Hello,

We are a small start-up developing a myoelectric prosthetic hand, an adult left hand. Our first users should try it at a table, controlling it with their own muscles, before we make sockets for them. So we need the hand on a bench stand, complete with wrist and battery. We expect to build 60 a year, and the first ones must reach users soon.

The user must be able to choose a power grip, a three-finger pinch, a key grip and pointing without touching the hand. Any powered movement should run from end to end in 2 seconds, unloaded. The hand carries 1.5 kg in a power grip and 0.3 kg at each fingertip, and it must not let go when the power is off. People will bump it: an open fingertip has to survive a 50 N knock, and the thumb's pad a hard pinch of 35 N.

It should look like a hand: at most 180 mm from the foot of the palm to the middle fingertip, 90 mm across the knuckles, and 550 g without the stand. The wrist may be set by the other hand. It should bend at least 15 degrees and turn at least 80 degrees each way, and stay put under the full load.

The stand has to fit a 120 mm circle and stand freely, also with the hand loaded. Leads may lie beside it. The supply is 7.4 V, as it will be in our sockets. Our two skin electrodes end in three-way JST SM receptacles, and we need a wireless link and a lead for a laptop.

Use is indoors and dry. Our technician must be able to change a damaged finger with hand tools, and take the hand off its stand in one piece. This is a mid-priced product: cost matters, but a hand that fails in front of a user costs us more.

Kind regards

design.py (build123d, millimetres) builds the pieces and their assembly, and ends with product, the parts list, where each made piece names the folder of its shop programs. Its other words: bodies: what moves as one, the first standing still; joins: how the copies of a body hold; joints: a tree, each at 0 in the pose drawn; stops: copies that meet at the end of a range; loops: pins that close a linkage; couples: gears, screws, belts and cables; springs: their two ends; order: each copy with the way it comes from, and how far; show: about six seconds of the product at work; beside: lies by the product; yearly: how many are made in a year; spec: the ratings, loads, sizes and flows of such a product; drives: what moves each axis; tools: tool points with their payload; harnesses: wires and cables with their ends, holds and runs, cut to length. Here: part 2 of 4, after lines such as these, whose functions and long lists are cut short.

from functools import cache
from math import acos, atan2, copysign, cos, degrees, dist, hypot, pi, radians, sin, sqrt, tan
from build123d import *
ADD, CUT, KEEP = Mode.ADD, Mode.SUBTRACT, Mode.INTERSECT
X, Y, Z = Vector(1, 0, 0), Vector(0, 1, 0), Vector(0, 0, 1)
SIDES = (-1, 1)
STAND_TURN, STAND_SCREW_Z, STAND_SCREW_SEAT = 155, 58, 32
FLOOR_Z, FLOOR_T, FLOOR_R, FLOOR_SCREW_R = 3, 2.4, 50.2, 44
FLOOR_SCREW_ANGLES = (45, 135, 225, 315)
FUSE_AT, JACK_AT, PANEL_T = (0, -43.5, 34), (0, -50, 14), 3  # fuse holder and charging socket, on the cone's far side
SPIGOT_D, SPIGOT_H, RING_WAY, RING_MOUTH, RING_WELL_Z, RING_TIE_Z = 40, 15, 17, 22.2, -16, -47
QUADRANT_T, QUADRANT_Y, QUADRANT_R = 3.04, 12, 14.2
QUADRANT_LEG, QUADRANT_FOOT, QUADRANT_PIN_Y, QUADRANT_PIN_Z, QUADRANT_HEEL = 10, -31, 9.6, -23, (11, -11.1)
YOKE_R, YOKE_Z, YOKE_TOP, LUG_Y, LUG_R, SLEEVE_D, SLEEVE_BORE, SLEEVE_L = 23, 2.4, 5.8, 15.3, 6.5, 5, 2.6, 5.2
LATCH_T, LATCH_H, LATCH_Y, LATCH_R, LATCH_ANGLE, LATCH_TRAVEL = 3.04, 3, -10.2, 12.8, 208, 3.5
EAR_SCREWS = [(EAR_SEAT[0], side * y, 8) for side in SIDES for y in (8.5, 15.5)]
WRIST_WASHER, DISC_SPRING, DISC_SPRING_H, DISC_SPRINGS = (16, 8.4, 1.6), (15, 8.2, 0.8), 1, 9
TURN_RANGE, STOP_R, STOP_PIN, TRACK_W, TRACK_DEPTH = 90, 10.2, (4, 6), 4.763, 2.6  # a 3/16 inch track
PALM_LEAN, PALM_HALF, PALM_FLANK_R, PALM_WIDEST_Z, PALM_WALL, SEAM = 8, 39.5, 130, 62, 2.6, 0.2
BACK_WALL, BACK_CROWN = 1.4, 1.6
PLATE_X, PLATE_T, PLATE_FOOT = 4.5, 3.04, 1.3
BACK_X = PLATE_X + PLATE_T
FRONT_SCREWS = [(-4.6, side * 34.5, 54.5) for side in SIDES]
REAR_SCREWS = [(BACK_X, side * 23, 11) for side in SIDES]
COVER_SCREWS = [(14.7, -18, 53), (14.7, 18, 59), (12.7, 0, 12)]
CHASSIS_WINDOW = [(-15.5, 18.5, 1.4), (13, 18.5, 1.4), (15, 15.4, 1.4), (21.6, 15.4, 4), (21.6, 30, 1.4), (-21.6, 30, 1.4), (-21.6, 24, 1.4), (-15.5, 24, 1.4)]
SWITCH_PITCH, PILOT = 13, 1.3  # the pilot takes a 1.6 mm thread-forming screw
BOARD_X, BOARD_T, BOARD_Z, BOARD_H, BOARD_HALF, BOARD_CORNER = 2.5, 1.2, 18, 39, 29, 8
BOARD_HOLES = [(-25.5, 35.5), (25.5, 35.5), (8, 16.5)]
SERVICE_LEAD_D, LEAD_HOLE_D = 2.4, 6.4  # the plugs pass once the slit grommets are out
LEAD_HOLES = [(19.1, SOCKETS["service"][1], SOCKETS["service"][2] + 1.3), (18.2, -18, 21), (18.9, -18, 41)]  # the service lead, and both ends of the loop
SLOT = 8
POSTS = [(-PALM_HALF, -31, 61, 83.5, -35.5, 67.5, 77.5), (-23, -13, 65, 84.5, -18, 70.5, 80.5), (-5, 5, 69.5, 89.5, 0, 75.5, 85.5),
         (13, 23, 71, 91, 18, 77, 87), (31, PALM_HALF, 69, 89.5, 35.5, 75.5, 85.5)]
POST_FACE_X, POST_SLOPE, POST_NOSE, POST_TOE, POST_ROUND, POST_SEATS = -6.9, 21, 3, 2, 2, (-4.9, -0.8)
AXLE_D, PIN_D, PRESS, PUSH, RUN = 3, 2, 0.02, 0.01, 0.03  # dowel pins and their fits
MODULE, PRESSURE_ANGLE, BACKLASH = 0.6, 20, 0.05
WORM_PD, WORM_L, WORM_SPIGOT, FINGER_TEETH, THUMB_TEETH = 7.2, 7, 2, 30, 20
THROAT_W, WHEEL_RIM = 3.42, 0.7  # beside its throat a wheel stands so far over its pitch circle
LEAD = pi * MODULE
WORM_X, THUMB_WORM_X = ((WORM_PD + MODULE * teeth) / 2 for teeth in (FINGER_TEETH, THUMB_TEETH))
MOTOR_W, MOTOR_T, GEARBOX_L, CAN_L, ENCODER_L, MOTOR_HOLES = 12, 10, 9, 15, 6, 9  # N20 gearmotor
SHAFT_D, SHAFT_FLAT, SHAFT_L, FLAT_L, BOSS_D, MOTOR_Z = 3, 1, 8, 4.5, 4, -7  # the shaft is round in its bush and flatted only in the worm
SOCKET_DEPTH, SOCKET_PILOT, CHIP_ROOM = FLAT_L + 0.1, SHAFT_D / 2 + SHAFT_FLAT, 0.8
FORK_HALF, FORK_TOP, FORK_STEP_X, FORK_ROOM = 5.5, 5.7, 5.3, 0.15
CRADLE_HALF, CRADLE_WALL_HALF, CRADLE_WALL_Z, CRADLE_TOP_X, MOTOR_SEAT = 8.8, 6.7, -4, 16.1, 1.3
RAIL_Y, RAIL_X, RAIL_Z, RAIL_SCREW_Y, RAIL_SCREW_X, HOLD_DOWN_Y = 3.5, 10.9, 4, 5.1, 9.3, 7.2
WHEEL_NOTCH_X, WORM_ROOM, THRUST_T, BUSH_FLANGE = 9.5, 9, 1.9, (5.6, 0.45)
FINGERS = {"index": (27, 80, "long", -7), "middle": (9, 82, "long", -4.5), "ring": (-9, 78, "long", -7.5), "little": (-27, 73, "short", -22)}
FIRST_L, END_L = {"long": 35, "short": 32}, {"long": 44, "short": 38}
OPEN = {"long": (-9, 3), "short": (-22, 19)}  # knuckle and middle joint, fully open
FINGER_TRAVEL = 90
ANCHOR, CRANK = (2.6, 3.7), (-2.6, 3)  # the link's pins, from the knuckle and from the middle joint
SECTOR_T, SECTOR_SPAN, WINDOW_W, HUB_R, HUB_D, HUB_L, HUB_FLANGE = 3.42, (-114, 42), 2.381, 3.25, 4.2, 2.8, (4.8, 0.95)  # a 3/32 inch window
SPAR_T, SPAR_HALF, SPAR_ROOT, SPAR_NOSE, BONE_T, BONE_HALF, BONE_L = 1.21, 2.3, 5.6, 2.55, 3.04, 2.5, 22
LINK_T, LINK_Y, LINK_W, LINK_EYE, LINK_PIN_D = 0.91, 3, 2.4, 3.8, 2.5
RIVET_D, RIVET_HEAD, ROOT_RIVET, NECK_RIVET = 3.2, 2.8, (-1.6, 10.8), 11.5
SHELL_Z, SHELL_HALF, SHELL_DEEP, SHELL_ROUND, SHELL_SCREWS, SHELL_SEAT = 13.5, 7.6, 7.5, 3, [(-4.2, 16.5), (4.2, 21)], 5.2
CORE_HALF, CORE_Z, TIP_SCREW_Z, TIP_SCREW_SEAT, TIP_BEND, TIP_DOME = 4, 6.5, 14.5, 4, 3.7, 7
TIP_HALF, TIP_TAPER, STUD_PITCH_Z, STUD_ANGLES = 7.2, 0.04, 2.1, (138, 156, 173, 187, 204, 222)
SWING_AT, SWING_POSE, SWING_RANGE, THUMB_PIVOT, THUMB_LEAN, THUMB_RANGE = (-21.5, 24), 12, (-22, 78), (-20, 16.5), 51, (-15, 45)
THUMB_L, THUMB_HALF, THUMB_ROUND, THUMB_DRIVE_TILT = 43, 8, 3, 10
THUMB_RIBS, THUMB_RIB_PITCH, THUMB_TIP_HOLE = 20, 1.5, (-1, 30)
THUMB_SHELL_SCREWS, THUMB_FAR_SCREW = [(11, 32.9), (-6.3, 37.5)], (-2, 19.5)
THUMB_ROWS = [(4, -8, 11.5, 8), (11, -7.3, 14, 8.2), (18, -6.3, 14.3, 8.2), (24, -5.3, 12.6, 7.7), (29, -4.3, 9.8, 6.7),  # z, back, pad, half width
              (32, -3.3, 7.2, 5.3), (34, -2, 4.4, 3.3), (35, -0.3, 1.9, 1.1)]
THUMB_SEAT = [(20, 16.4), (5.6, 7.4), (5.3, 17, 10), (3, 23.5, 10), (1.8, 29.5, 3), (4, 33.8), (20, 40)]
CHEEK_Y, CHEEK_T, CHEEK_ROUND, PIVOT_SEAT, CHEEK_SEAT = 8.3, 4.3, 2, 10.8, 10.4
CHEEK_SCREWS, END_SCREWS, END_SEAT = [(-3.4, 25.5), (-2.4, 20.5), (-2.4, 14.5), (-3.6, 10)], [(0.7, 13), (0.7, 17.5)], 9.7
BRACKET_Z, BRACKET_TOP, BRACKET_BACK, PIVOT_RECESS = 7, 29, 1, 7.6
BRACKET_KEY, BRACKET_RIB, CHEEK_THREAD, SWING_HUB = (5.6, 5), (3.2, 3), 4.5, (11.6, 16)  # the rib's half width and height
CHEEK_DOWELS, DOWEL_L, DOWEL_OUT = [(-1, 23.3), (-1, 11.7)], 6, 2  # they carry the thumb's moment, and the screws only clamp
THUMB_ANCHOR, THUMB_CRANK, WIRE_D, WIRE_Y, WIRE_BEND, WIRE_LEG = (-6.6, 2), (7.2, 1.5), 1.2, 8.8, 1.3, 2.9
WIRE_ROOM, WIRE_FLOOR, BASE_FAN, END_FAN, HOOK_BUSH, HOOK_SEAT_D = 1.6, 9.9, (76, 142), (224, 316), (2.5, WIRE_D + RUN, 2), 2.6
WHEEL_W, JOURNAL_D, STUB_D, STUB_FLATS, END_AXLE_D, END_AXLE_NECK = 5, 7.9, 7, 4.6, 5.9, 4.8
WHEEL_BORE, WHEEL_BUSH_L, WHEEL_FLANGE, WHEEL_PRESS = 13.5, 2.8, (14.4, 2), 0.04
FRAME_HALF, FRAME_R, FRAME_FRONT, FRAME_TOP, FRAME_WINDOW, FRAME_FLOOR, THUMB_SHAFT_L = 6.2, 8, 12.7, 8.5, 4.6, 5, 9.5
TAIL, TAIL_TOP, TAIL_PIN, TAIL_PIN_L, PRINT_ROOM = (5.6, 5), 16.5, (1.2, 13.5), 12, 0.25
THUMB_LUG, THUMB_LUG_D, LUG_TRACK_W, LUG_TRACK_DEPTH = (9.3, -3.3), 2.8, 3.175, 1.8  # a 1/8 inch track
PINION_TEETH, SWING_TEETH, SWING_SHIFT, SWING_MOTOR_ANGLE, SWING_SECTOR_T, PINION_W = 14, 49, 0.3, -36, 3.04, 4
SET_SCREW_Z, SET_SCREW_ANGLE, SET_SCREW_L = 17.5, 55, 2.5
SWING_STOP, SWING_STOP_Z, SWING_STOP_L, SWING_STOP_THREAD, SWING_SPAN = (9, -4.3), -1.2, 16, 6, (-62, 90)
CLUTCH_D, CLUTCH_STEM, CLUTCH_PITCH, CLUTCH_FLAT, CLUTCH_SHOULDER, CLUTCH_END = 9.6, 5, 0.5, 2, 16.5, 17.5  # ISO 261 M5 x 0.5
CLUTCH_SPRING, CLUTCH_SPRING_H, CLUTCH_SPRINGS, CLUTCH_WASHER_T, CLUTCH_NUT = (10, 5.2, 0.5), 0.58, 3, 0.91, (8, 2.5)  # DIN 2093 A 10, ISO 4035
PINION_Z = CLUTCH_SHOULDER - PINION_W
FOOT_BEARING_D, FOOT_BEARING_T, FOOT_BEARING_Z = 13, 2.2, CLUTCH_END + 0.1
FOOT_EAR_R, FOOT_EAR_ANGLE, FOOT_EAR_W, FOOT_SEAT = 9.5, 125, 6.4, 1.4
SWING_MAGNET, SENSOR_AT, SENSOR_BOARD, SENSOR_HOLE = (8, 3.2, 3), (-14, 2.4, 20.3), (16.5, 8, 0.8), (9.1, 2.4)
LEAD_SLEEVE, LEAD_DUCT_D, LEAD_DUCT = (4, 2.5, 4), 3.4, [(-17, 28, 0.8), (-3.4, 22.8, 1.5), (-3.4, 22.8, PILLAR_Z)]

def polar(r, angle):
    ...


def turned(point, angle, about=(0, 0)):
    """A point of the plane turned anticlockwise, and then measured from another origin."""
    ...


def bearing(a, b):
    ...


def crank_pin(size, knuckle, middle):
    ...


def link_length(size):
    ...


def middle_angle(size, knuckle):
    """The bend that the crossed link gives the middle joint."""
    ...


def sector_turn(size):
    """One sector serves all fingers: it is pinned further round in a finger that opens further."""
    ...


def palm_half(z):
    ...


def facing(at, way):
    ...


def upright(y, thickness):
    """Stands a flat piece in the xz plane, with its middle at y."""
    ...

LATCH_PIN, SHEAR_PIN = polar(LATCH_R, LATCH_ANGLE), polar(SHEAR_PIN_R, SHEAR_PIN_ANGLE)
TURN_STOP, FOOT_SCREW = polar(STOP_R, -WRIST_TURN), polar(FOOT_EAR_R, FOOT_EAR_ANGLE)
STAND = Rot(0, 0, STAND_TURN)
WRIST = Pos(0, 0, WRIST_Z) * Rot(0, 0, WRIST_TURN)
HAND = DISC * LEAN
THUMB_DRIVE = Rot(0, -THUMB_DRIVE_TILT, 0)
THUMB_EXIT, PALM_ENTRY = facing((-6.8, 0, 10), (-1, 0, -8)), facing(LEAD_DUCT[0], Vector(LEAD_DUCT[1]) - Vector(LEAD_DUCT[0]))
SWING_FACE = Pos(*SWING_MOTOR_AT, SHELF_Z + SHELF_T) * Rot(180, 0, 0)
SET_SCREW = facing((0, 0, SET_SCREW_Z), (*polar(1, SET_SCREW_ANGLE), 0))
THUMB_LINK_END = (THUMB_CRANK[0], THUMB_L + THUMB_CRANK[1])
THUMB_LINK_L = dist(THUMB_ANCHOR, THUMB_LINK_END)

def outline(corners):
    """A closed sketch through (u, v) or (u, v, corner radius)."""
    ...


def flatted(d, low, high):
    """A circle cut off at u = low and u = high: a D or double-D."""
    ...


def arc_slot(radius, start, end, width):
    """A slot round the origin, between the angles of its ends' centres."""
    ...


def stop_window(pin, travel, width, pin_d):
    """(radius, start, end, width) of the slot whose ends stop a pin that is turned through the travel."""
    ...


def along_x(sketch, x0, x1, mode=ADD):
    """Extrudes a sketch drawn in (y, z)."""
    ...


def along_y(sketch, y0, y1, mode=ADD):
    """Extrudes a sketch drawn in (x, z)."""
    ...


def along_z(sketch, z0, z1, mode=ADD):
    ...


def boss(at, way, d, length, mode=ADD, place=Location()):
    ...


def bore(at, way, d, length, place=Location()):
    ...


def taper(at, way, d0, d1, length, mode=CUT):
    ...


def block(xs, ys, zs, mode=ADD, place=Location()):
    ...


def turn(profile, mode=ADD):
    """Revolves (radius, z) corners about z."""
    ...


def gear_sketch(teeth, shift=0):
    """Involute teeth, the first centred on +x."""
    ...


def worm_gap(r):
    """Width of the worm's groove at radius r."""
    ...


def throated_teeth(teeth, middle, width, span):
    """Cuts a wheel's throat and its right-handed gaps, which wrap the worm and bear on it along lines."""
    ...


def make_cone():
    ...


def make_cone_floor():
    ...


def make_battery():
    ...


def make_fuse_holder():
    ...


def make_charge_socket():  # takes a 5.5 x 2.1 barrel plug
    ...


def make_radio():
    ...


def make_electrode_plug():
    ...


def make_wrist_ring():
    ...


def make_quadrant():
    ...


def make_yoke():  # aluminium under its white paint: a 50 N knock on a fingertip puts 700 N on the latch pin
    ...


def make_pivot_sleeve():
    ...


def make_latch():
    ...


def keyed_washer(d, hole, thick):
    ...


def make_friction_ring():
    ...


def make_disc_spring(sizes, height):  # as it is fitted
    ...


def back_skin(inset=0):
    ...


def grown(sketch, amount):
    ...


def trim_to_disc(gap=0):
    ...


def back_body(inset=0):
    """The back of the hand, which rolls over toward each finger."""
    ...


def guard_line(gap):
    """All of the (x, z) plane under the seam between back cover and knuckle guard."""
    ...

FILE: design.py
def make_back_cover():
    with BuildPart() as room:
        add(back_skin(BACK_WALL))
        for x, y, z in COVER_SCREWS:
            boss((BACK_X + 2 * (z > 30), y, z), X, 5.6, 20, CUT)
    with BuildPart() as cover:
        add(back_skin())
        along_y(guard_line(SEAM), -45, 45, KEEP)
        add(room.part, mode=CUT)
        trim_to_disc(SEAM)
        for at in COVER_SCREWS:
            bore(at, -X, 2.3, 10)
            bore(at, X, 4, 10)
        for x, y, z in LEAD_HOLES:  # each with a flat seat for its grommet
            boss((x - 1, y, z), X, LEAD_HOLE_D + 4, 2)
            bore((x - 3, y, z), X, LEAD_HOLE_D, 6)
            for side in SIDES:
                bore((x + side, y, z), X * side, LEAD_HOLE_D + 2.4, 1)
    return cover.part


def make_knuckle_guard():
    with BuildPart() as room:
        add(back_body(BACK_WALL))
        for _, y, _ in COVER_SCREWS[:2]:
            block((RAIL_X + 2, 30), (y - 0.6, y + 0.6), (0, 100), CUT)
    with BuildPart() as guard:
        add(back_body())
        add(room.part, mode=CUT)
        along_y(guard_line(0), -45, 45, CUT)
        for _, y, z in COVER_SCREWS[:2]:  # legs that the back cover's screws clamp
            leg = [(BACK_X, z), (BACK_X + 2, z), (BACK_X + 2, z + 3.2), (16.5, z + 4), (16.5, 74), (RAIL_X + 2, 74), (RAIL_X + 2, z + 12), (BACK_X, z + 10)]
            along_y(outline(leg), y - 0.6, y + 0.6)
            boss((BACK_X, y, z), X, 5.4, 2)
            bore((BACK_X, y, z), X, 2.3, 2)
    return guard.part


def chassis_taps():
    """(thread, y, z) of the chassis' tapped holes."""
    holes = [(2, y, z) for *_, y, lower, upper in POSTS for z in (lower, upper)]
    holes += [(2, y, z) for _, y, z in FRONT_SCREWS + COVER_SCREWS] + [(2, -u, BOARD_Z + v) for u, v in BOARD_HOLES]
    holes += [(3, y, z) for _, y, z in EAR_SCREWS]
    return holes + [(1.6, y + side * HOLD_DOWN_Y, z) for y, z, *_ in FINGERS.values() for side in SIDES]


def make_chassis():
    comb, half = [(-PALM_HALF, PALM_WIDEST_Z), (-PALM_HALF, POSTS[0][3])], FORK_HALF + FORK_ROOM
    for (y, z, *_), before, after in zip(sorted(FINGERS.values()), POSTS, POSTS[1:]):
        comb += [(y - half, before[3]), (y - half, z + MOTOR_Z - 0.2, 1), (y - 2.5, z - 9.9, 1), (y + 2.5, z - 9.9, 1), (y + half, z + MOTOR_Z - 0.2, 1), (y + half, after[3])]
    comb += [(PALM_HALF, POSTS[-1][3]), (PALM_HALF, PALM_WIDEST_Z)]
    with BuildPart() as chassis:
        with BuildSketch():
            with BuildLine():
                flanks = [ThreePointArc(*((side * palm_half(z), z) for z in (PLATE_FOOT, 30, PALM_WIDEST_Z))) for side in SIDES]
                for end in (0, 1):
                    Line(flanks[0] @ end, flanks[1] @ end)
            make_face()
            add(outline(comb[::-1]))
            add(outline(CHASSIS_WINDOW), mode=CUT)  # the board's sockets and the thumb's lead come through here
        extrude(amount=PLATE_T)
        for d, y, z in chassis_taps() + [(2.2, y, z) for _, y, z in REAR_SCREWS]:
            bore((y, z, 0), Z, d, PLATE_T)
    return chassis.part


def post_profile(number):
    _, _, foot, top, _, lower, _ = POSTS[number]
    toe, nose = (POST_FACE_X + (z - lower) * tan(radians(POST_SLOPE)) for z in (foot, top))
    return outline([(toe, foot, POST_TOE + (number in (0, 4))), (PLATE_X, foot), (PLATE_X, top), (nose, top, POST_NOSE)])


def post_pockets(number):
    """{side: outline} of the pockets that the fingers' forks slide into from behind."""
    return {side: Pos(0, z) * grown(fork_profile(), FORK_ROOM)
            for side, face in zip(SIDES, POSTS[number][:2]) for y, z, *_ in FINGERS.values() if y == face + side * SLOT / 2}


def make_post(number):
    y0, y1, foot, _, screw_y, *screws = POSTS[number]
    with BuildPart() as post:
        along_y(post_profile(number), y0, y1)
        if number in (0, 4):
            rim = post.faces().sort_by(Axis.Y)[-1 if number else 0].edges()
            fillet([edge for edge in rim if edge.center().X < PLATE_X - 0.1], POST_ROUND)
        for seat, z in zip(POST_SEATS, screws):
            bore((seat, screw_y, z), X, 2.2, 12)
            bore((seat, screw_y, z), -X, 4.2, 6)
        for side, pocket in post_pockets(number).items():
            finger = (y1 if side > 0 else y0) + side * SLOT / 2
            along_y(pocket, finger, finger - side * (FORK_HALF + FORK_ROOM), CUT)
    return post.part


def board_edge():
    foot = BOARD_HALF - BOARD_CORNER
    return [(-foot, 0), (foot, 0), (BOARD_HALF, BOARD_CORNER), (BOARD_HALF, BOARD_H), (-BOARD_HALF, BOARD_H), (-BOARD_HALF, BOARD_CORNER)]


def make_main_board():
    with BuildPart() as board:
        along_z(outline(board_edge()), 0, BOARD_T)
        for at in BOARD_HOLES:
            bore((*at, 0), Z, 2.2, BOARD_T)
    return board.part


def sensor_edge():
    length, height, _ = SENSOR_BOARD
    return [(1.4, 0), (length, 0), (length, height), (1.4, height), (0, height - 1.4), (0, 1.4)]


def make_sensor_board():  # reads the magnet in the thumb's bracket through the palm's wall
    with BuildPart() as board:
        along_z(outline(sensor_edge()), 0, SENSOR_BOARD[2])
        bore((*SENSOR_HOLE, 0), Z, 1.8, SENSOR_BOARD[2])
    return board.part


def make_switch():
    with BuildPart() as switch:
        block((-8.3, 8.3), (-2.2, 2.2), (0, 0.4))
        block((-4.3, 4.3), (-2.1, 2.1), (-4.5, 0))
        block((0, 2), (-1, 1), (0.4, 3.4))
        for side in SIDES:
            bore((side * SWITCH_PITCH / 2, 0, 0), Z, 1.8, 0.4)
    return switch.part


# Worm drives


def make_gearmotor(gearbox=GEARBOX_L, encoder=True):
    """Flat across x, the output toward +z."""
    length = gearbox + CAN_L + ENCODER_L
    with BuildPart() as motor:
        block((-MOTOR_T / 2, MOTOR_T / 2), (-MOTOR_W / 2, MOTOR_W / 2), (-gearbox, 0))
        for low, high in ((1 - gearbox, -5.4), (-4.6, -2.2)):  # open between its three brass plates
            block((-MOTOR_T, MOTOR_T), (-MOTOR_W, MOTOR_W), (low, high), CUT)
            boss((0, 0, low), Z, 8, high - low)
            for side in SIDES:
                boss((side * 3.7, side * 4.7, low), Z, 2, high - low)
        can = flatted(MOTOR_W, -MOTOR_T / 2, MOTOR_T / 2)
        along_z(can, -gearbox - CAN_L, -gearbox)
        if encoder:
            boss((0, 0, -length), Z, 8, ENCODER_L)
            along_z(can, -length, ENCODER_L - length - 0.6)
        boss((0, 0, 0), Z, BOSS_D, 0.7)
        bore((0, 0, -2), Z, SHAFT_D + 0.06, 3)
        for side in SIDES:
            bore((0, side * MOTOR_HOLES / 2, 0), -Z, 1.6, 2.2)
    return motor.part


def make_motor_shaft(length=SHAFT_L):
    with BuildPart() as shaft:
        boss((0, 0, -2), Z, SHAFT_D, length + 2)
        block((SHAFT_FLAT, 2), (-2, 2), (length - FLAT_L, length), CUT)
    return shaft.part


def shaft_hole(play=0.04):
    return flatted(SHAFT_D + play, -SHAFT_D, SHAFT_FLAT + play / 2)


def shaft_socket(mouth):
    """A blind flatted bore up from z = mouth; its pilot goes on to take the broach's chips."""
    along_z(shaft_hole(), mouth, mouth + SOCKET_DEPTH, CUT)
    bore((SHAFT_FLAT - SOCKET_PILOT / 2, 0, mouth), Z, SOCKET_PILOT, SOCKET_DEPTH + CHIP_ROOM)


def make_worm():
    tip, root, end = WORM_PD / 2 + MODULE, WORM_PD / 2 - 1.25 * MODULE, WORM_L / 2
    journal, nose = SHAFT_D / 2, end + WORM_SPIGOT
    section = outline([(r, side * worm_gap(r) / 2) for r, side in ((root, -1), (tip + 0.2, -1), (tip + 0.2, 1), (root, 1))])
    with BuildPart() as groove:
        with BuildLine():
            path = Helix(LEAD, LEAD, WORM_PD / 2)
        sweep(Plane.XZ * section, path, is_frenet=True)
    with BuildPart() as worm:
        turn([(0, -end), (tip, -end), (tip, end - 0.5), (tip - 0.5, end), (journal, end), (journal, nose - 0.3), (journal - 0.3, nose), (0, nose)])
        for k in range(-3, 4):
            add(Pos(0, 0, (k - 0.75) * LEAD) * Rot(0, 0, -90) * groove.part, mode=CUT)
        shaft_socket(-end)
    return worm.part


def fork_profile():
    return outline([(BACK_X, MOTOR_Z, 2.5), (CRADLE_TOP_X, MOTOR_Z), (CRADLE_TOP_X, FORK_TOP), (1.4, FORK_TOP, 2.5), (-4.6, -0.9, 2.8)])


def wheel_notch():
    with BuildSketch() as notch, Locations((WHEEL_NOTCH_X, 0)):
        SlotOverall(30, SLOT, align=(Align.MAX, Align.CENTER))
    return notch.sketch.face()


def make_cradle():
    """Carries axle, anchor pin, worm and motor in one piece, so a finger comes off whole by two screws."""
    with BuildPart() as cradle:
        along_y(fork_profile(), -CRADLE_HALF, CRADLE_HALF)
        block((FORK_STEP_X, 20), (-10, 10), (RAIL_Z, 10), CUT)
        block((RAIL_X, 20), (-10, 10), (CRADLE_WALL_Z, 10), CUT)
        block((0, 20), (-RAIL_Y, RAIL_Y), (CRADLE_WALL_Z, 10), CUT)
        along_z(wheel_notch(), MOTOR_Z, 10, CUT)
        bore((WORM_X, 0, CRADLE_WALL_Z), Z, WORM_ROOM, 10)
        bore((WORM_X, 0, MOTOR_Z), Z, BOSS_D, 4)
        for (x, z), d in (((0, 0), AXLE_D), (ANCHOR, PIN_D)):
            bore((x, -10, z), Y, d - PRESS, 20)
        for side in SIDES:
            block((-10, BACK_X), (side * FORK_HALF, side * 10), (-10, 10), CUT)
            block((RAIL_X, 20), (side * CRADLE_WALL_HALF, side * 10), (-10, 10), CUT)
            bore((WORM_X, side * MOTOR_HOLES / 2, MOTOR_Z), Z, 1.8, 3)
            bore((WORM_X, side * MOTOR_HOLES / 2, MOTOR_Z + MOTOR_SEAT), Z, 3.2, 3)
            bore((RAIL_SCREW_X, side * RAIL_SCREW_Y, RAIL_Z), -Z, 1.6, 3.7)
            bore((RAIL_SCREW_X, side * RAIL_SCREW_Y, RAIL_Z), -Z, 1.25, 4.4)
            bore((BACK_X, side * HOLD_DOWN_Y, 0), X, 1.7, 4)
    return cradle.part


def make_thrust_plate():
    heel, wide = FORK_STEP_X + 0.3, RAIL_SCREW_Y + 2.5
    half = [(CRADLE_TOP_X, 4, 3), (RAIL_X, wide, 3), (BACK_X + 0.3, wide, 1), (BACK_X + 0.3, FORK_HALF - 0.1), (heel, FORK_HALF - 0.1)]
    with BuildPart() as plate:
        along_z(outline([(x, -y, *rest) for x, y, *rest in half[::-1]] + half), 0, THRUST_T)
        along_z(wheel_notch(), 0, THRUST_T, CUT)
        bore((WORM_X, 0, 0), Z, BOSS_D, THRUST_T)
        for side in SIDES:
            bore((RAIL_SCREW_X, side * RAIL_SCREW_Y, 0), Z, 1.7, THRUST_T)
    return plate.part


def make_thrust_bush():
    flange, thick = BUSH_FLANGE
    with BuildPart() as part:
        boss((0, 0, 0), Z, flange, thick)
        boss((0, 0, 0), -Z, BOSS_D + PRESS, 1.6)
        bore((0, 0, -2), Z, SHAFT_D + 0.04, 3)
    return part.part


# Fingers: the knuckle at the origin, z along the first segment, x out of its back


def sector_blank():
    tip = MODULE * FINGER_TEETH / 2 + WHEEL_RIM
    with BuildSketch() as blank:
        add(outline([(0, 0), *(polar(3 * tip, a) for a in (SECTOR_SPAN[0], sum(SECTOR_SPAN) / 2, SECTOR_SPAN[1]))]))
        Circle(tip, mode=KEEP)
        add(outline([(0, -7), (7, 0), (7, 4.2), (1.4, 7.9, 4), (-SPAR_ROOT, 7, 3), (-4.4, -2, 4)]))
    return blank.sketch.face()


def sector_window():
    """The anchor pin runs here and stops the finger at both ends; the controller takes its zero at the open one."""
    return stop_window(ANCHOR, (-OPEN["long"][0], -OPEN["long"][0] - FINGER_TRAVEL), WINDOW_W, PIN_D)


def make_knuckle_sector():
    with BuildPart() as sector:
        along_z(sector_blank(), 0, SECTOR_T)
        throated_teeth(FINGER_TEETH, SECTOR_T / 2, SECTOR_T, SECTOR_SPAN)
        bore((0, 0, 0), Z, HUB_D + PUSH, SECTOR_T)
        bore((*SHEAR_PIN, 0), Z, PIN_D - PRESS, SECTOR_T)
        along_z(arc_slot(*sector_window()), 0, SECTOR_T, CUT)
    return sector.part


def flanged_bush(outside, inside, length, flange):
    """The flange lies under z = 0."""
    r, (across, thick) = outside / 2, flange
    with BuildPart() as part:
        turn([(inside / 2, -thick), (across / 2, -thick), (across / 2, 0), (r, 0), (r, length - 0.2), (r - 0.2, length), (inside / 2, length)])
    return part.part


def make_hub_bush():
    return flanged_bush(HUB_D, AXLE_D + RUN, HUB_L, HUB_FLANGE)


def spar_rivets(size):
    return [ROOT_RIVET, (0, FIRST_L[size] - NECK_RIVET)]


def spar_holes(size):
    return [((0, 0), HUB_D - PRESS), ((0, FIRST_L[size]), PIN_D + PUSH), (turned(SHEAR_PIN, sector_turn(size)), PIN_D + PUSH)]


def make_spar(size):
    top = FIRST_L[size]
    radius, closed, opened, _ = stop_window(ANCHOR, (-OPEN[size][0], -OPEN[size][0] - FINGER_TRAVEL), PIN_D, PIN_D)
    with BuildPart() as spar:
        with BuildSketch():
            Circle(HUB_R)
            add(outline([(-1.6, -2.6), (0, 0), (0.9, 5), (3, 5.2), (3, 11, 3), (SPAR_HALF, SHELL_Z - 0.4, 3),
                         (SPAR_HALF, top - 8.5, 3), (3.6, top - 6, 3), (3.6, top - 2.5, 3), (2, top + 1), (-1, top), (0.4, top - 4.6, 1.5), (-SPAR_HALF, top - 7, 2),
                         (-SPAR_HALF, SHELL_Z - 0.2), (-SPAR_ROOT, 11, 3), (-SPAR_ROOT, 1, 4)]))
            with Locations((0, top)):
                Circle(SPAR_NOSE)
            add(arc_slot(radius, closed, opened, PIN_D + 0.4), mode=CUT)  # the anchor pin passes here
        extrude(amount=SPAR_T)
        for at, d in spar_holes(size):
            bore((*at, 0), Z, d, SPAR_T)
        for at in spar_rivets(size):  # sunk from both faces, so that one spar serves either side
            bore((*at, 0), Z, PIN_D + PUSH, SPAR_T)
            for z, inward in ((0, Z), (SPAR_T, -Z)):
                taper((*at, z), inward, RIVET_HEAD, PIN_D, (RIVET_HEAD - PIN_D) / 2)
    return spar.part


def stepped_pin(half):
    """A pin that is alike at both ends, from the (radius, z) corners of its upper half."""
    half = [*half, (0, half[-1][1])]
    with BuildPart() as pin:
        turn([(r, -z) for r, z in half[::-1]] + half)
    return pin.part


def make_spar_rivet():
    """Spaces the two spars and makes one beam of them; both ends are set flush."""
    shoulder, face = SECTOR_T / 2, SECTOR_T / 2 + SPAR_T
    return stepped_pin([(RIVET_D / 2, shoulder), (PIN_D / 2, shoulder), (PIN_D / 2, face - (RIVET_HEAD - PIN_D) / 2), (RIVET_HEAD / 2, face)])


def make_link_pin():  # the links are pressed home on its shoulders
    r, end = PIN_D / 2, LINK_Y + LINK_T + 0.15
    return stepped_pin([(LINK_PIN_D / 2, LINK_Y), (r, LINK_Y), (r, end - 0.15), (r - 0.15, end)])


def make_link(size):
    length, half = link_length(size), LINK_W / 2
    spine = [(0, 0), (0.6, 4, 12), (-0.9, length - 4.5, 12), (0, length)]  # bowed round both pivots
    with BuildPart() as link:
        along_z(outline([(u + half, *rest) for u, *rest in spine] + [(u - half, *rest) for u, *rest in spine[::-1]]), 0, LINK_T)
        for v, d in ((0, PIN_D + RUN), (length, PIN_D - PRESS)):
            boss((0, v, 0), Z, LINK_EYE, LINK_T)
            bore((0, v, 0), Z, d, LINK_T)
    return link.part


def shell_screw_seats(spots, side, heads=-1):
    """One half of a shell sinks the heads; in the other the screws form their thread."""
    for x, z in spots:
        if side == heads:
            bore((x, 0, z), Y * side, 1.8, 10)
            bore((x, side * SHELL_SEAT, z), Y * side, 3.3, 5)
        else:
            bore((x, 0, z), Y * side, PILOT, 10 if side > 0 else 6)


def make_finger_shell(size, side):
    top, channel = FIRST_L[size], SPAR_HALF + 0.1
    profile = [(-SHELL_DEEP, 5), (SHELL_DEEP, 5), (7, top + 6.6, 6), (-5.3, top + 6.6, 6), (-5.3, top - 10, 5), (-SHELL_DEEP, top - 14, 5)]
    fork = [(-10, top - 12.5), (-3.6, top - 12.5), (-channel, 18.6), (0, top - 8.5), (3.9, top - 8.5), (3.9, top + 2), (10, top + 3), (10, top + 10), (-10, top + 10)]
    link_room = [(-channel, SHELL_Z), (channel + 1.2, SHELL_Z), (channel, SHELL_Z + 9.5), (-channel - 1, SHELL_Z + 7), (-channel, SHELL_Z + 2.5)]
    with BuildPart() as shell:
        along_y(outline(profile), 0, side * SHELL_HALF)
        fillet(shell.faces().sort_by(Axis.Y)[-(side > 0)].edges(), SHELL_ROUND)
        block((-10, 10), (-10, 10), (0, SHELL_Z), CUT)
        block((-channel, channel), (-CORE_HALF - 0.3, CORE_HALF + 0.3), (0, top), CUT)
        along_y(outline(link_room), side * (LINK_Y - 0.3), side * (CORE_HALF + 0.3), CUT)
        along_y(outline(fork), -CORE_HALF - 0.3, CORE_HALF + 0.3, CUT)
        bore((0, 0, top), Y * side, PIN_D + 0.2, 6.2)
        for k in range(3):  # grip grooves
            block((-10, 0.4 - SHELL_DEEP), (-4, 4), (SHELL_Z + 1 + 1.5 * k, SHELL_Z + 1.6 + 1.5 * k), CUT)
        shell_screw_seats(SHELL_SCREWS, side)
    return shell.part


def make_bone():
    with BuildPart() as bone:
        with BuildSketch():
            Circle(3.3)
            with Locations(CRANK):
                Circle(2.4)
            add(outline([(-BONE_HALF, 0), (BONE_HALF, 0), (BONE_HALF, BONE_L, 1.5), (-BONE_HALF, BONE_L, 1.5)]))
        extrude(amount=BONE_T)
        for at, d in (((0, 0), PIN_D + RUN), (CRANK, LINK_PIN_D + RUN), ((0, TIP_SCREW_Z), 2)):
            bore((*at, 0), Z, d, BONE_T)
    return bone.part


def oval_point(row, angle):
    """A point on a full oval (z, x from, x to, half width)."""
    z, x0, x1, half = row
    u, v = (copysign(abs(c) ** 0.85, c) for c in polar(1, angle))
    return Vector((x0 + x1) / 2 + u * (x1 - x0) / 2, v * half, z)


def oval_loft(rows):
    with BuildPart() as body:
        loft([Face(Wire([Edge.make_spline([oval_point(row, 22.5 * k) for k in range(16)], periodic=True, parameters=list(range(17)))])) for row in rows])
    return body.part


def tip_row(size, z):
    """The fingertip's section: it tapers, bends toward the palm and ends in a dome."""
    length = END_L[size]
    middle = -TIP_BEND * (max(z - TIP_SCREW_Z, 0) / (length - TIP_SCREW_Z)) ** 1.5
    half = (TIP_HALF - TIP_TAPER * (z - CORE_Z)) * sqrt(max(1 - (max(z - length + TIP_DOME, 0) / TIP_DOME) ** 2, 0.02))
    return (z, middle - half, middle + half, half)


@cache
def core_body(size):
    top = END_L[size] - 6
    lean = sum(tip_row(size, top)[1:3]) / 2
    with BuildPart() as core:
        along_y(outline([(-CORE_HALF, 0), (CORE_HALF, 0), (CORE_HALF, BONE_L, 10), (lean + 2.6, top, 2.2), (lean - 2.6, top, 2.2), (-CORE_HALF, BONE_L, 10)]),
                -CORE_HALF, CORE_HALF)
        fillet(core.faces().filter_by(Plane.XZ).edges(), 2)
        block((-10, 10), (-10, 10), (0, CORE_Z), CUT)
    return core.part


def make_tip_core(size):
    with BuildPart() as core:
        add(core_body(size))
        block((-BONE_HALF - 0.1, BONE_HALF + 0.1), (-BONE_T / 2, BONE_T / 2 + 0.2), (0, BONE_L + 0.3), CUT)
        bore((0, -5, TIP_SCREW_Z), Y, 2.2, 10)
    return core.part


def make_fingertip(size):
    length = END_L[size]
    dome = length - TIP_DOME
    stations = [4 + (dome - 4) * k / 8 for k in range(8)] + [dome + TIP_DOME * sin(radians(a)) for a in (0, 20, 38, 54, 68, 82)]
    studs = []
    for k in range(int((length - 17) / STUD_PITCH_Z) + 1):
        for angle in STUD_ANGLES:
            out = Vector(*polar(1, angle), 0)
            studs.append(Solid.make_cone(0.7, 0.35, 1, Plane(oval_point(tip_row(size, 12 + k * STUD_PITCH_Z), angle) - out * 0.5, z_dir=out)))
    with BuildPart() as tip:
        add(oval_loft([tip_row(size, z) for z in stations]))
        along_y(outline([(-10, 0), (10, 0), (10, 5.5), (-10, 11.5)]), -10, 10, CUT)
        add(studs)
        add(core_body(size), mode=CUT)
        bore((0, -3, TIP_SCREW_Z), -Y, 3.9, 6)
    return tip.part


# Thumb


def bracket_profile(foot=BRACKET_Z, back=BRACKET_BACK):
    front = [(-5.8, BRACKET_TOP), (-3.9, 15, 20), (-6.6, BRACKET_Z)]
    return outline([(back, foot), (back, BRACKET_TOP), *front] + [(front[-1][0], foot)] * (foot < BRACKET_Z))


def bracket_key(play=0):
    with BuildSketch() as key:
        RectangleRounded(BRACKET_KEY[0] + play, BRACKET_KEY[1] + play, 0.6)
    return key.sketch.face()


def make_thumb_bracket():
    half, rise = BRACKET_RIB
    crest = BRACKET_BACK + rise
    with BuildPart() as bracket:
        along_y(bracket_profile(), -CHEEK_Y, CHEEK_Y)
        along_z(outline([(0, -half), (crest, -half, rise), (crest, half, rise), (0, half)]), BRACKET_Z, BRACKET_TOP)
        along_z(bracket_key(), BRACKET_Z - SWING_SECTOR_T, BRACKET_Z)  # keys the swing sector
        bore((0, 0, 0), Z, AXLE_D + PUSH, BRACKET_TOP)
        bore((0, 0, BRACKET_TOP), -Z, SWING_MAGNET[0] + 0.1, SWING_MAGNET[2])
        bore((0, 0, 0), Z, 2, 6, SET_SCREW)
        for side in SIDES:
            for x, z in CHEEK_SCREWS:
                bore((x, side * CHEEK_Y, z), Y * -side, 1.6, CHEEK_THREAD)
                bore((x, side * CHEEK_Y, z), Y * -side, 1.25, CHEEK_THREAD + 0.6)
            for x, z in CHEEK_DOWELS:
                bore((x, side * CHEEK_Y, z), Y * -side, PIN_D, DOWEL_L - DOWEL_OUT)
                bore((x, side * CHEEK_Y, z), Y * -side, PIN_D - 0.2, DOWEL_L - DOWEL_OUT + 0.6)
    return bracket.part

def cheek_seats(side, pivot, hook, fan):
    """The sunk pivot screw, the seat of the wire link's bush, and the room that the link swings in."""
    bore((pivot[0], side * PIVOT_SEAT, pivot[1]), Y * side, PIVOT_RECESS, 4)
    bore((hook[0], side * CHEEK_Y, hook[1]), Y * side, HOOK_SEAT_D, WIRE_FLOOR + HOOK_BUSH[2] - CHEEK_Y)
    along_y(grown(outline([hook, *(turned((20, 0), angle, hook) for angle in fan)]), WIRE_ROOM / 2), side * CHEEK_Y, side * WIRE_FLOOR, CUT)


def base_cheek_profile():
    x, z = THUMB_PIVOT
    return outline([(BRACKET_BACK, BRACKET_Z, 3), (BRACKET_BACK, BRACKET_TOP, 2.5), (x - 10.2, z + 10, 9.5), (x - 10.2, BRACKET_Z, 9.5)])


def stub_hole():
    return Pos(THUMB_PIVOT) * Rot(0, 0, THUMB_LEAN + THUMB_DRIVE_TILT) * flatted(STUB_D + RUN, -(STUB_FLATS + RUN) / 2, (STUB_FLATS + RUN) / 2)


def lug_track():
    """The shell's lug runs here and stops the thumb at both ends."""
    return stop_window(turned(THUMB_LUG, THUMB_LEAN), [-angle for angle in THUMB_RANGE], LUG_TRACK_W, THUMB_LUG_D)


def make_base_cheek(side):
    with BuildPart() as cheek:
        along_y(base_cheek_profile(), side * CHEEK_Y, side * (CHEEK_Y + CHEEK_T))
        fillet(cheek.faces().sort_by(Axis.Y)[-(side > 0)].edges(), CHEEK_ROUND)
        along_y(stub_hole(), -PIVOT_SEAT, PIVOT_SEAT, CUT)
        cheek_seats(side, THUMB_PIVOT, turned(THUMB_ANCHOR, THUMB_LEAN, THUMB_PIVOT), BASE_FAN)
        along_y(Pos(THUMB_PIVOT) * arc_slot(*lug_track()), side * CHEEK_Y, side * (CHEEK_Y + LUG_TRACK_DEPTH), CUT)
        for u, v in CHEEK_SCREWS:
            bore((u, 0, v), Y * side, 1.8, 15)
            bore((u, side * CHEEK_SEAT, v), Y * side, 3.4, 4)
        for u, v in CHEEK_DOWELS:
            bore((u, side * CHEEK_Y, v), Y * side, PIN_D + PUSH, DOWEL_OUT + 0.2)
            bore((u, side * CHEEK_Y, v), Y * side, PIN_D - 0.1, DOWEL_OUT + 0.7)
    return cheek.part


def swing_sector_span():
    return outline([(0, 0), *(polar(60, a) for a in (SWING_SPAN[0], sum(SWING_SPAN) / 2, SWING_SPAN[1]))])


def swing_sector_hub():
    with BuildSketch() as hub:
        RectangleRounded(*SWING_HUB, 4)
    return hub.sketch.face()


def make_swing_sector():
    with BuildPart() as sector:
        with BuildSketch():
            add(Rot(0, 0, SWING_MOTOR_ANGLE + SWING_POSE) * gear_sketch(SWING_TEETH, -SWING_SHIFT))
            add(swing_sector_span(), mode=KEEP)
            add(swing_sector_hub())
            add(bracket_key(RUN), mode=CUT)
            add(arc_slot(*stop_window(SWING_STOP, [SWING_POSE + angle for angle in SWING_RANGE], AXLE_D + 0.5, AXLE_D)), mode=CUT)  # both stops
        extrude(amount=SWING_SECTOR_T)
    return sector.part


def make_swing_pinion():
    with BuildPart() as pinion:
        along_z(gear_sketch(PINION_TEETH, SWING_SHIFT), 0, PINION_W)
        bore((0, 0, 0), Z, CLUTCH_STEM + RUN, PINION_W)
    return pinion.part


def make_clutch_hub():
    mouth, stem, journal, nose = SHAFT_L - FLAT_L, CLUTCH_STEM / 2, SHAFT_D / 2, FOOT_BEARING_Z + FOOT_BEARING_T
    with BuildPart() as hub:
        turn([(0, mouth), (stem - 0.3, mouth), (stem, mouth + 0.3), (stem, CLUTCH_SHOULDER), (CLUTCH_D / 2, CLUTCH_SHOULDER), (CLUTCH_D / 2, CLUTCH_END),
              (journal, CLUTCH_END), (journal, nose - 0.3), (journal - 0.3, nose), (0, nose)])
        block((CLUTCH_FLAT, CLUTCH_STEM), (-stem, stem), (mouth, PINION_Z + 0.3), CUT)
        shaft_socket(mouth)
    return hub.part


def clutch_key():
    return flatted(CLUTCH_STEM + 0.06, -CLUTCH_STEM, CLUTCH_FLAT + 0.03)


def make_clutch_washer():  # turns with the hub, so that no slip reaches the springs and the nuts
    return keyed_washer(CLUTCH_SPRING[0] + 0.4, clutch_key(), CLUTCH_WASHER_T)


def foot_bearing_profile(play=0, room=0):
    """The round part centres it; the ear takes its screw."""
    with BuildSketch() as profile:
        Circle((FOOT_BEARING_D + play) / 2)
        with Locations(polar(FOOT_EAR_R / 2, FOOT_EAR_ANGLE)):
            SlotCenterToCenter(FOOT_EAR_R, FOOT_EAR_W + room, rotation=FOOT_EAR_ANGLE)
        fillet(profile.vertices().sort_by_distance(polar(FOOT_BEARING_D / 2, FOOT_EAR_ANGLE))[:2], 2.7)
    return profile.sketch.face()


def foot_bearing_seat():
    return foot_bearing_profile(RUN, 0.3)


def make_foot_bearing():  # a screwed cap that carries the far end of the clutch hub
    with BuildPart() as cap:
        along_z(foot_bearing_profile(), 0, FOOT_BEARING_T)
        bore((0, 0, 0), Z, SHAFT_D + RUN, FOOT_BEARING_T)
        bore((*FOOT_SCREW, 0), Z, 2.4, FOOT_BEARING_T)
        bore((*FOOT_SCREW, FOOT_SEAT), Z, 4.4, FOOT_BEARING_T)
    return cap.part


def make_thumb_wheel():
    with BuildPart() as wheel:
        boss((0, 0, -WHEEL_W / 2), Z, MODULE * THUMB_TEETH + 2 * WHEEL_RIM, WHEEL_W)
        throated_teeth(THUMB_TEETH, 0, WHEEL_W, (-180, 180))
        boss((0, 0, -CHEEK_Y), Z, JOURNAL_D, 2 * CHEEK_Y)
        along_z(flatted(STUB_D, -STUB_FLATS / 2, STUB_FLATS / 2), -PIVOT_SEAT, PIVOT_SEAT)
        tapped_ends()
    return wheel.part


def tapped_ends():
    bore((0, 0, -PIVOT_SEAT), Z, 2.5, 2 * PIVOT_SEAT)
    for side in SIDES:
        bore((0, 0, side * PIVOT_SEAT), Z * -side, 3, 7)


def make_end_axle():
    half = [(END_AXLE_D / 2, CHEEK_Y), (END_AXLE_NECK / 2, CHEEK_Y), (END_AXLE_NECK / 2, PIVOT_SEAT - 0.3), (END_AXLE_NECK / 2 - 0.3, PIVOT_SEAT), (0, PIVOT_SEAT)]
    with BuildPart() as axle:
        turn([(r, -z) for r, z in half[::-1]] + half)
        tapped_ends()
    return axle.part


def frame_blank():
    back = TAIL_PIN[0] - TAIL[0] / 2
    return outline([(-FRAME_R, -FRAME_R, FRAME_R), (3, -FRAME_R, FRAME_R), (FRAME_FRONT, -5.7, 1.2), (FRAME_FRONT, TAIL_TOP), (back, TAIL_TOP),
                    (back, FRAME_TOP, 2.4), (-FRAME_R, 4.4, 7.5)])


def frame_profile():
    with BuildSketch() as profile:
        add(frame_blank())
        Rectangle(60, 2 * FRAME_TOP, mode=KEEP)
    return profile.sketch.face()


def frame_window():
    """In (y, z): the worm goes in here, slides into its bush, and a spacer fills the room behind it."""
    return outline([(side * FRAME_WINDOW, z, 1.7) for side, z in ((-1, -RAIL_Z), (1, -RAIL_Z), (1, RAIL_Z + WORM_SPIGOT), (-1, RAIL_Z + WORM_SPIGOT))])


def make_thumb_frame():  # holds the worm to its wheel and takes its thrust
    with BuildPart() as frame:
        along_y(frame_profile(), -FRAME_HALF, FRAME_HALF)
        block((TAIL_PIN[0] - TAIL[0] / 2, TAIL_PIN[0] + TAIL[0] / 2), (-TAIL[1] / 2, TAIL[1] / 2), (FRAME_TOP, TAIL_TOP))
        along_x(frame_window(), FRAME_FLOOR, FRAME_FRONT, CUT)
        bore((0, -10, 0), Y, WHEEL_BORE, 20)
        bore((THUMB_WORM_X, 0, -10), Z, BOSS_D, 20)
        bore((TAIL_PIN[0], -10, TAIL_PIN[1]), Y, AXLE_D + PUSH, 20)
    return frame.part


def make_wheel_bush():
    return flanged_bush(WHEEL_BORE + WHEEL_PRESS, JOURNAL_D + RUN, WHEEL_BUSH_L, WHEEL_FLANGE)


def make_thumb_shell(side):
    drive, tilt, room = THUMB_DRIVE * Pos(THUMB_WORM_X, 0, 0), Rot(0, 0, THUMB_DRIVE_TILT), PRINT_ROOM
    profile = [(-10.5, -10, 9.5), (15.9, -9.1, 8.5), (12.4, THUMB_L - 3.5, 3.2), (5, THUMB_L + 8.2, 7), (-8.2, THUMB_L + 8.2, 8)]
    with BuildPart() as ribs:
        for k in range(THUMB_RIBS):
            block((6, 20), (-10, 10), (10.5, 11.2), place=Pos(0, 0, k * THUMB_RIB_PITCH))
        add(rounded_slab(grown(outline(profile), -0.4), THUMB_HALF - 0.3, THUMB_ROUND - 0.6), mode=CUT)
    with BuildPart() as shell:
        add(rounded_slab(outline(profile), THUMB_HALF, THUMB_ROUND))
        block((-20, 20), (0, -side * 10), (-20, 60), CUT)
        add(ribs.part, mode=CUT)
        boss((THUMB_LUG[0], side * THUMB_HALF, THUMB_LUG[1]), Y * side, THUMB_LUG_D, LUG_TRACK_DEPTH)
        bore((0, -10, 0), Y, WHEEL_FLANGE[0] + RUN, 20)
        bore((0, -10, THUMB_L), Y, END_AXLE_D + RUN, 20)
        bore((TAIL_PIN[0], 0, TAIL_PIN[1]), Y * side, AXLE_D + PUSH, TAIL_PIN_L / 2 + 0.3, THUMB_DRIVE)
        along_y(tilt * grown(frame_profile(), room), -FRAME_HALF - room, FRAME_HALF + room, CUT)
        block((TAIL_PIN[0] - TAIL[0] / 2 - room, THUMB_WORM_X), (0, side * (TAIL[1] / 2 + room)), (FRAME_TOP, TAIL_TOP + room), CUT, THUMB_DRIVE)
        bore((0, 0, -WORM_L / 2 - room), Z, WORM_PD + 2 * (MODULE + room), WORM_L + WORM_SPIGOT + 2 * room, drive)
        block([s * (MOTOR_T / 2 + room) for s in SIDES], (0, side * (MOTOR_W / 2 + room)), (FRAME_TOP - room, FRAME_TOP + GEARBOX_L + room), CUT, drive)
        can = flatted(MOTOR_W + 2 * room, -MOTOR_T / 2 - room, MOTOR_T / 2 + room)
        extrude(drive * Pos(0, 0, FRAME_TOP + GEARBOX_L) * can, CAN_L + ENCODER_L + 0.2, mode=CUT)
        lead_way = [(-8.1, 12.2), (-5.2, 12.2), (-5.6, 16), (-4.6, 22), (1, 23.5), (1, 35.8), (-3.6, 35.8), (-7.7, 34, 3)]
        along_y(outline(lead_way), -3.2, 3.2, CUT)  # the lead runs down the thumb's back and round its heel
        along_y(outline([(-15, 8.5), (-15, -15), (0, -15), (0, 7)]), -LEAD_DUCT_D / 2, LEAD_DUCT_D / 2, CUT)
        bore((0, 0, -3), Z, LEAD_SLEEVE[0], 6, THUMB_EXIT)
        shell_screw_seats(THUMB_SHELL_SCREWS, side)
        shell_screw_seats([THUMB_FAR_SCREW], side, heads=1)
    return shell.part


def rounded_slab(sketch, half, radius):
    with BuildPart() as slab:
        along_y(sketch, -half, half)
        fillet(slab.faces().filter_by(Plane.XZ).edges(), radius)
    return slab.part


def make_thumb_link():
    with BuildPart() as link:
        with BuildLine() as path:
            FilletPolyline((0, WIRE_LEG), (0, 0), (THUMB_LINK_L, 0), (THUMB_LINK_L, WIRE_LEG), radius=WIRE_BEND)
        with BuildSketch(Plane(origin=(0, WIRE_LEG, 0), z_dir=-Y)):
            Circle(WIRE_D / 2)
        sweep(path=path.line)
    return link.part


def make_end_cheek(side):
    face = CHEEK_Y + CHEEK_T
    with BuildPart() as cheek:
        along_y(outline([(-9.8, -9.2, 8.8), (10.4, -9.2, 8.8), (10.4, 5.5, 7), (5.2, 11, 6), (5, 23, 4), (-4, 23, 4)]), side * CHEEK_Y, side * 15)
        along_x(outline([(side * (face + 0.7), -10), (side * 20, -10), (side * 20, 30), (side * (face - 2.1), 30)]), -15, 15, CUT)
        fillet(cheek.faces().sort_by(Axis.Y)[-(side > 0)].edges(), CHEEK_ROUND)
        bore((0, -15, 0), Y, END_AXLE_NECK + 0.1, 30)
        bore((-7.6, -15, 9.5), Y, 4, 30)  # the notch in its back
        bore((6.6, side * (face - 1.6), 6), Y * side, 1.6, 4)
        cheek_seats(side, (0, 0), THUMB_CRANK, END_FAN)
        for x, z in END_SCREWS:
            bore((x, 0, z), Y * side, 1.8, 15)
            bore((x, side * END_SEAT, z), Y * side, 3.4, 4)
    return cheek.part


def make_thumb_tip():
    with BuildPart() as tip:
        add(oval_loft(THUMB_ROWS))
        along_y(outline([(-5.5, 5), (5, 5), (4.4, 22, 3.5), (-3.4, 22, 3.5)]), -CHEEK_Y, CHEEK_Y)
        along_y(outline([(20, 0), (5.6, 0), *THUMB_SEAT[1:]]), -10, 10, CUT)
        bore((0, -10, 0), Y, 18.6, 20)
        along_y(outline([(-12, 0), (0, 0), (-12, 9)]), -10, 10, CUT)
        block((2, 8), (-2, 2), (12, 21))  # keys the pad
        bore((THUMB_TIP_HOLE[0], -10, THUMB_TIP_HOLE[1]), Y, 1.8, 20)
        for x, z in END_SCREWS:
            for side in SIDES:
                bore((x, side * CHEEK_Y, z), Y * -side, PILOT, 5.3)
    return tip.part


def make_thumb_pad():
    with BuildPart() as ribs:
        for k in range(12):
            block((7.5 - 0.35 * k, 20), (-10, 10), (12.5 + 1.8 * k, 13.1 + 1.8 * k))
        add(oval_loft([(z, x0, x1 - 0.4, half - 0.4) for z, x0, x1, half in THUMB_ROWS]), mode=CUT)
    with BuildPart() as pad:
        add(oval_loft(THUMB_ROWS))
        along_y(outline(THUMB_SEAT), -10, 10, KEEP)
        block((2, 8), (-2, 2), (12, 21), CUT)
        add(ribs.part, mode=CUT)
    return pad.part


# Standard parts

CAP_HEADS = {1.6: (3, 1.5), 2: (3.8, 1.5), 2.5: (4.5, 2), 3: (5.5, 2.5)}  # ISO 4762: head and key


def hexagon(across):
    return outline([polar(across / sqrt(3), 60 * k) for k in range(6)])


@cache
def make_cap_screw(d, length):
    head, key = CAP_HEADS[d]
    with BuildPart() as screw:
        turn([(0, -length), (d / 2, -length), (d / 2, 0), (head / 2, 0), (head / 2, 0.9 * d), (head / 2 - 0.1 * d, d), (0, d)])
        along_z(hexagon(key), 0.45 * d, d, CUT)
    return screw.part


def make_button_screw(length=6):
    with BuildPart() as screw:  # ISO 7380 M3
        turn([(0, -length), (1.5, -length), (1.5, 0), (2.85, 0), (2.85, 0.3), (2, 1.65, 1.4), (0, 1.65)])
        along_z(hexagon(2), 0.6, 1.65, CUT)
    return screw.part


def make_set_screw():
    with BuildPart() as screw:  # ISO 4026 M2
        turn([(0, -SET_SCREW_L), (0.75, -SET_SCREW_L), (1, 0.25 - SET_SCREW_L), (1, 0), (0, 0)])
        along_z(hexagon(0.9), -1, 0, CUT)
    return screw.part


def make_shaft_screw():
    with BuildPart() as screw:
        add(make_pin(AXLE_D, SWING_STOP_L))
        block((-0.25, 0.25), (-2, 2), (0, 0.9), CUT)
    return screw.part


def make_nut(d, across, height):
    with BuildPart() as nut:
        along_z(hexagon(across), 0, height)
        bore((0, 0, 0), Z, d, height)
    return nut.part


@cache
def make_pin(d, length):
    r, edge = d / 2, d / 10
    with BuildPart() as pin:
        turn([(0, 0), (r - edge, 0), (r, edge), (r, length - edge), (r - edge, length), (0, length)])
    return pin.part


@cache
def make_tube(outside, inside, length):
    with BuildPart() as tube:
        with BuildSketch():
            Circle(outside / 2)
            Circle(inside / 2, mode=CUT)
        extrude(amount=length)
    return tube.part


def make_grommet():
    half = [(LEAD_HOLE_D / 2 + 0.02, 1), (LEAD_HOLE_D / 2 + 1, 1), (LEAD_HOLE_D / 2 + 1, 1.8, 0.5), (SERVICE_LEAD_D / 2 - 0.2, 1.8)]
    with BuildPart() as grommet:
        turn(half + [(r, -z, *rest) for r, z, *rest in half[::-1]])
    return grommet.part


@cache
def make_insert(d):
    with BuildPart() as insert:
        boss((0, 0, 0), -Z, d + 1, 4)
        bore((0, 0, 0), -Z, d, 4)
    return insert.part


# Places of the moving frames

KNUCKLE = {name: HAND * Pos(0, y, z) for name, (y, z, _, _) in FINGERS.items()}
SIZE = {name: finger[2] for name, finger in FINGERS.items()}
POSE = {name: finger[3] for name, finger in FINGERS.items()}
BEND = {name: middle_angle(SIZE[name], POSE[name]) for name in FINGERS}
FIRST = {name: KNUCKLE[name] * Rot(0, -POSE[name], 0) for name in FINGERS}
SECTOR = {name: FIRST[name] * Rot(0, -sector_turn(SIZE[name]), 0) for name in FINGERS}
END = {name: FIRST[name] * Pos(0, 0, FIRST_L[SIZE[name]]) * Rot(0, -BEND[name], 0) for name in FINGERS}
LINK = {name: KNUCKLE[name] * Pos(ANCHOR[0], 0, ANCHOR[1]) * Rot(0, 90 - bearing(ANCHOR, crank_pin(SIZE[name], POSE[name], BEND[name])), 0) for name in FINGERS}
LONG = [name for name in FINGERS if SIZE[name] == "long"]
BRACKET = HAND * Pos(*SWING_AT, 0) * Rot(0, 0, -SWING_POSE)
THUMB = BRACKET * Pos(THUMB_PIVOT[0], 0, THUMB_PIVOT[1]) * Rot(0, -THUMB_LEAN, 0)
THUMB_END = THUMB * Pos(0, 0, THUMB_L)
THUMB_LINK = THUMB * Pos(THUMB_ANCHOR[0], 0, THUMB_ANCHOR[1]) * Rot(0, -bearing(THUMB_ANCHOR, THUMB_LINK_END), 0)
DRIVE = {name: KNUCKLE[name] * Pos(WORM_X, 0, 0) for name in FINGERS} | {"thumb": THUMB * THUMB_DRIVE * Pos(THUMB_WORM_X, 0, 0) * Rot(180, 0, 0)}
WORM = {name: DRIVE[name] * Rot(0, 0, -FINGER_TEETH * (POSE[name] + sector_turn(SIZE[name]))) for name in FINGERS} | {"thumb": DRIVE["thumb"]}
SWING_MOTOR = HAND * SWING_FACE
CLUTCH = SWING_MOTOR * Rot(0, 0, 180 / PINION_TEETH - SWING_MOTOR_ANGLE)
MOTOR = {name: place * Pos(0, 0, -FRAME_TOP if name == "thumb" else MOTOR_Z) for name, place in DRIVE.items()}
BATTERY = STAND * Pos(0, 0, FLOOR_Z + FLOOR_T)
FUSE, JACK = STAND * facing(FUSE_AT, -Y), STAND * facing(JACK_AT, -Y)
RADIO_PLACE = Pos(-27, 119, 0) * Rot(0, 0, -45)
PLUG_PLACES = [Pos(-64, -20, 0) * Rot(0, 0, -80), Pos(-79, 5, 0) * Rot(0, 0, 150)]


def point(place, *at):
    return list((place * Pos(*(at or (0, 0, 0)))).position)


def way(place, direction):
    return list((place * Pos(direction)).position - place.position)


def copies(name, *numbers):
    return [f"{name}-{n}" for n in numbers or (1,)]


def every(name, count):
    return copies(name, *range(1, count + 1))


def pair(name, n):
    return copies(name, 2 * n - 1, 2 * n)


def put(pieces, place=Location(), direction=Z, travel=30):
    return {"put": pieces, "from": way(place, direction), "travel": travel}


def hinge(name, on, moves, place, axis, **more):
    return {"name": name, "type": "hinge", "on": on, "moves": moves, "at": point(place), "axis": way(place, axis), **more}


if __name__ == "__main__":
    motor, shaft, worm, cradle, thrust_plate, thrust_bush = make_gearmotor(), make_motor_shaft(), make_worm(), make_cradle(), make_thrust_plate(), make_thrust_bush()
    sector, hub_bush, bone, long_spar, short_spar = make_knuckle_sector(), make_hub_bush(), make_bone(), make_spar("long"), make_spar("short")
    long_link, short_link, long_core, long_tip = make_link("long"), make_link("short"), make_tip_core("long"), make_fingertip("long")
    near_shell, far_shell, quadrant, thumb_link = make_finger_shell("long", -1), make_finger_shell("long", 1), make_quadrant(), make_thumb_link()
    button_screw, sleeve, plug, rivet, link_pin = make_button_screw(), make_pivot_sleeve(), make_electrode_plug(), make_spar_rivet(), make_link_pin()
    spar_y = (SECTOR_T + SPAR_T) / 2
    shell_spots = [(FIRST[f], -1, *at) for f in FINGERS for at in SHELL_SCREWS] + [(THUMB, -1, *at) for at in THUMB_SHELL_SCREWS] + [(THUMB, 1, *THUMB_FAR_SCREW)]
    wheel_bush, grommet, ear_screw, clutch_nut = make_wheel_bush(), make_grommet(), make_button_screw(8), make_nut(CLUTCH_STEM, *CLUTCH_NUT)
    disc_spring, clutch_spring = make_disc_spring(DISC_SPRING, DISC_SPRING_H), make_disc_spring(CLUTCH_SPRING, CLUTCH_SPRING_H)
    assembly = Compound(children=[
        STAND * make_cone(),  # Cone-1
        STAND * Pos(0, 0, FLOOR_Z) * make_cone_floor(),  # Cone floor-1
        *[STAND * facing((*polar(FLOOR_SCREW_R, a), FLOOR_Z + FLOOR_T), -Z) * make_insert(3) for a in FLOOR_SCREW_ANGLES],  # Floor insert
        *[STAND * facing((*polar(FLOOR_SCREW_R, a), FLOOR_Z), -Z) * button_screw for a in FLOOR_SCREW_ANGLES],  # Floor screw
        BATTERY * make_battery(),  # Battery-1
        FUSE * make_fuse_holder(),  # Fuse holder-1
        FUSE * facing((0, 0, -PANEL_T), -Z) * make_nut(12, 15, 3),  # Fuse nut-1
        JACK * make_charge_socket(),  # Charge socket-1
        JACK * facing((0, 0, -PANEL_T), -Z) * make_nut(8, 10, 2),  # Socket nut-1
        RADIO_PLACE * make_radio(),  # Radio module-1
        *[place * plug for place in PLUG_PLACES],  # Electrode plug
        WRIST * make_wrist_ring(),  # Wrist ring-1
        *[STAND * facing((s * SPIGOT_D / 2, 0, STAND_SCREW_Z), X * s) * make_insert(3) for s in SIDES],  # Ring insert
        *[STAND * facing((s * STAND_SCREW_SEAT, 0, STAND_SCREW_Z), X * s) * make_cap_screw(3, 16) for s in SIDES],  # Ring screw
        *[WRIST * upright(s * (QUADRANT_Y + QUADRANT_T / 2), QUADRANT_T) * quadrant for s in SIDES],  # Quadrant
        *[WRIST * facing((0, s * QUADRANT_PIN_Y, QUADRANT_PIN_Z), Y * s) * make_pin(AXLE_D, 10) for s in SIDES],  # Quadrant pin
        *[WRIST * facing((0, s * (QUADRANT_Y + QUADRANT_T + SLEEVE_L), 0), Y * -s) * sleeve for s in SIDES],  # Pivot sleeve
        *[WRIST * facing((0, s * (QUADRANT_Y + QUADRANT_T + SLEEVE_L), 0), Y * s) * make_cap_screw(2.5, 8) for s in SIDES],  # Wrist pivot screw
        WRIST * make_yoke(),  # Yoke-1
        WRIST * Pos(*TURN_STOP, YOKE_Z) * make_pin(*STOP_PIN),  # Turn stop pin-1
        WRIST * Pos(0, 0, YOKE_TOP) * make_friction_ring(),  # Friction ring-1
        WRIST * upright(LATCH_Y, LATCH_T) * make_latch(),  # Latch-1
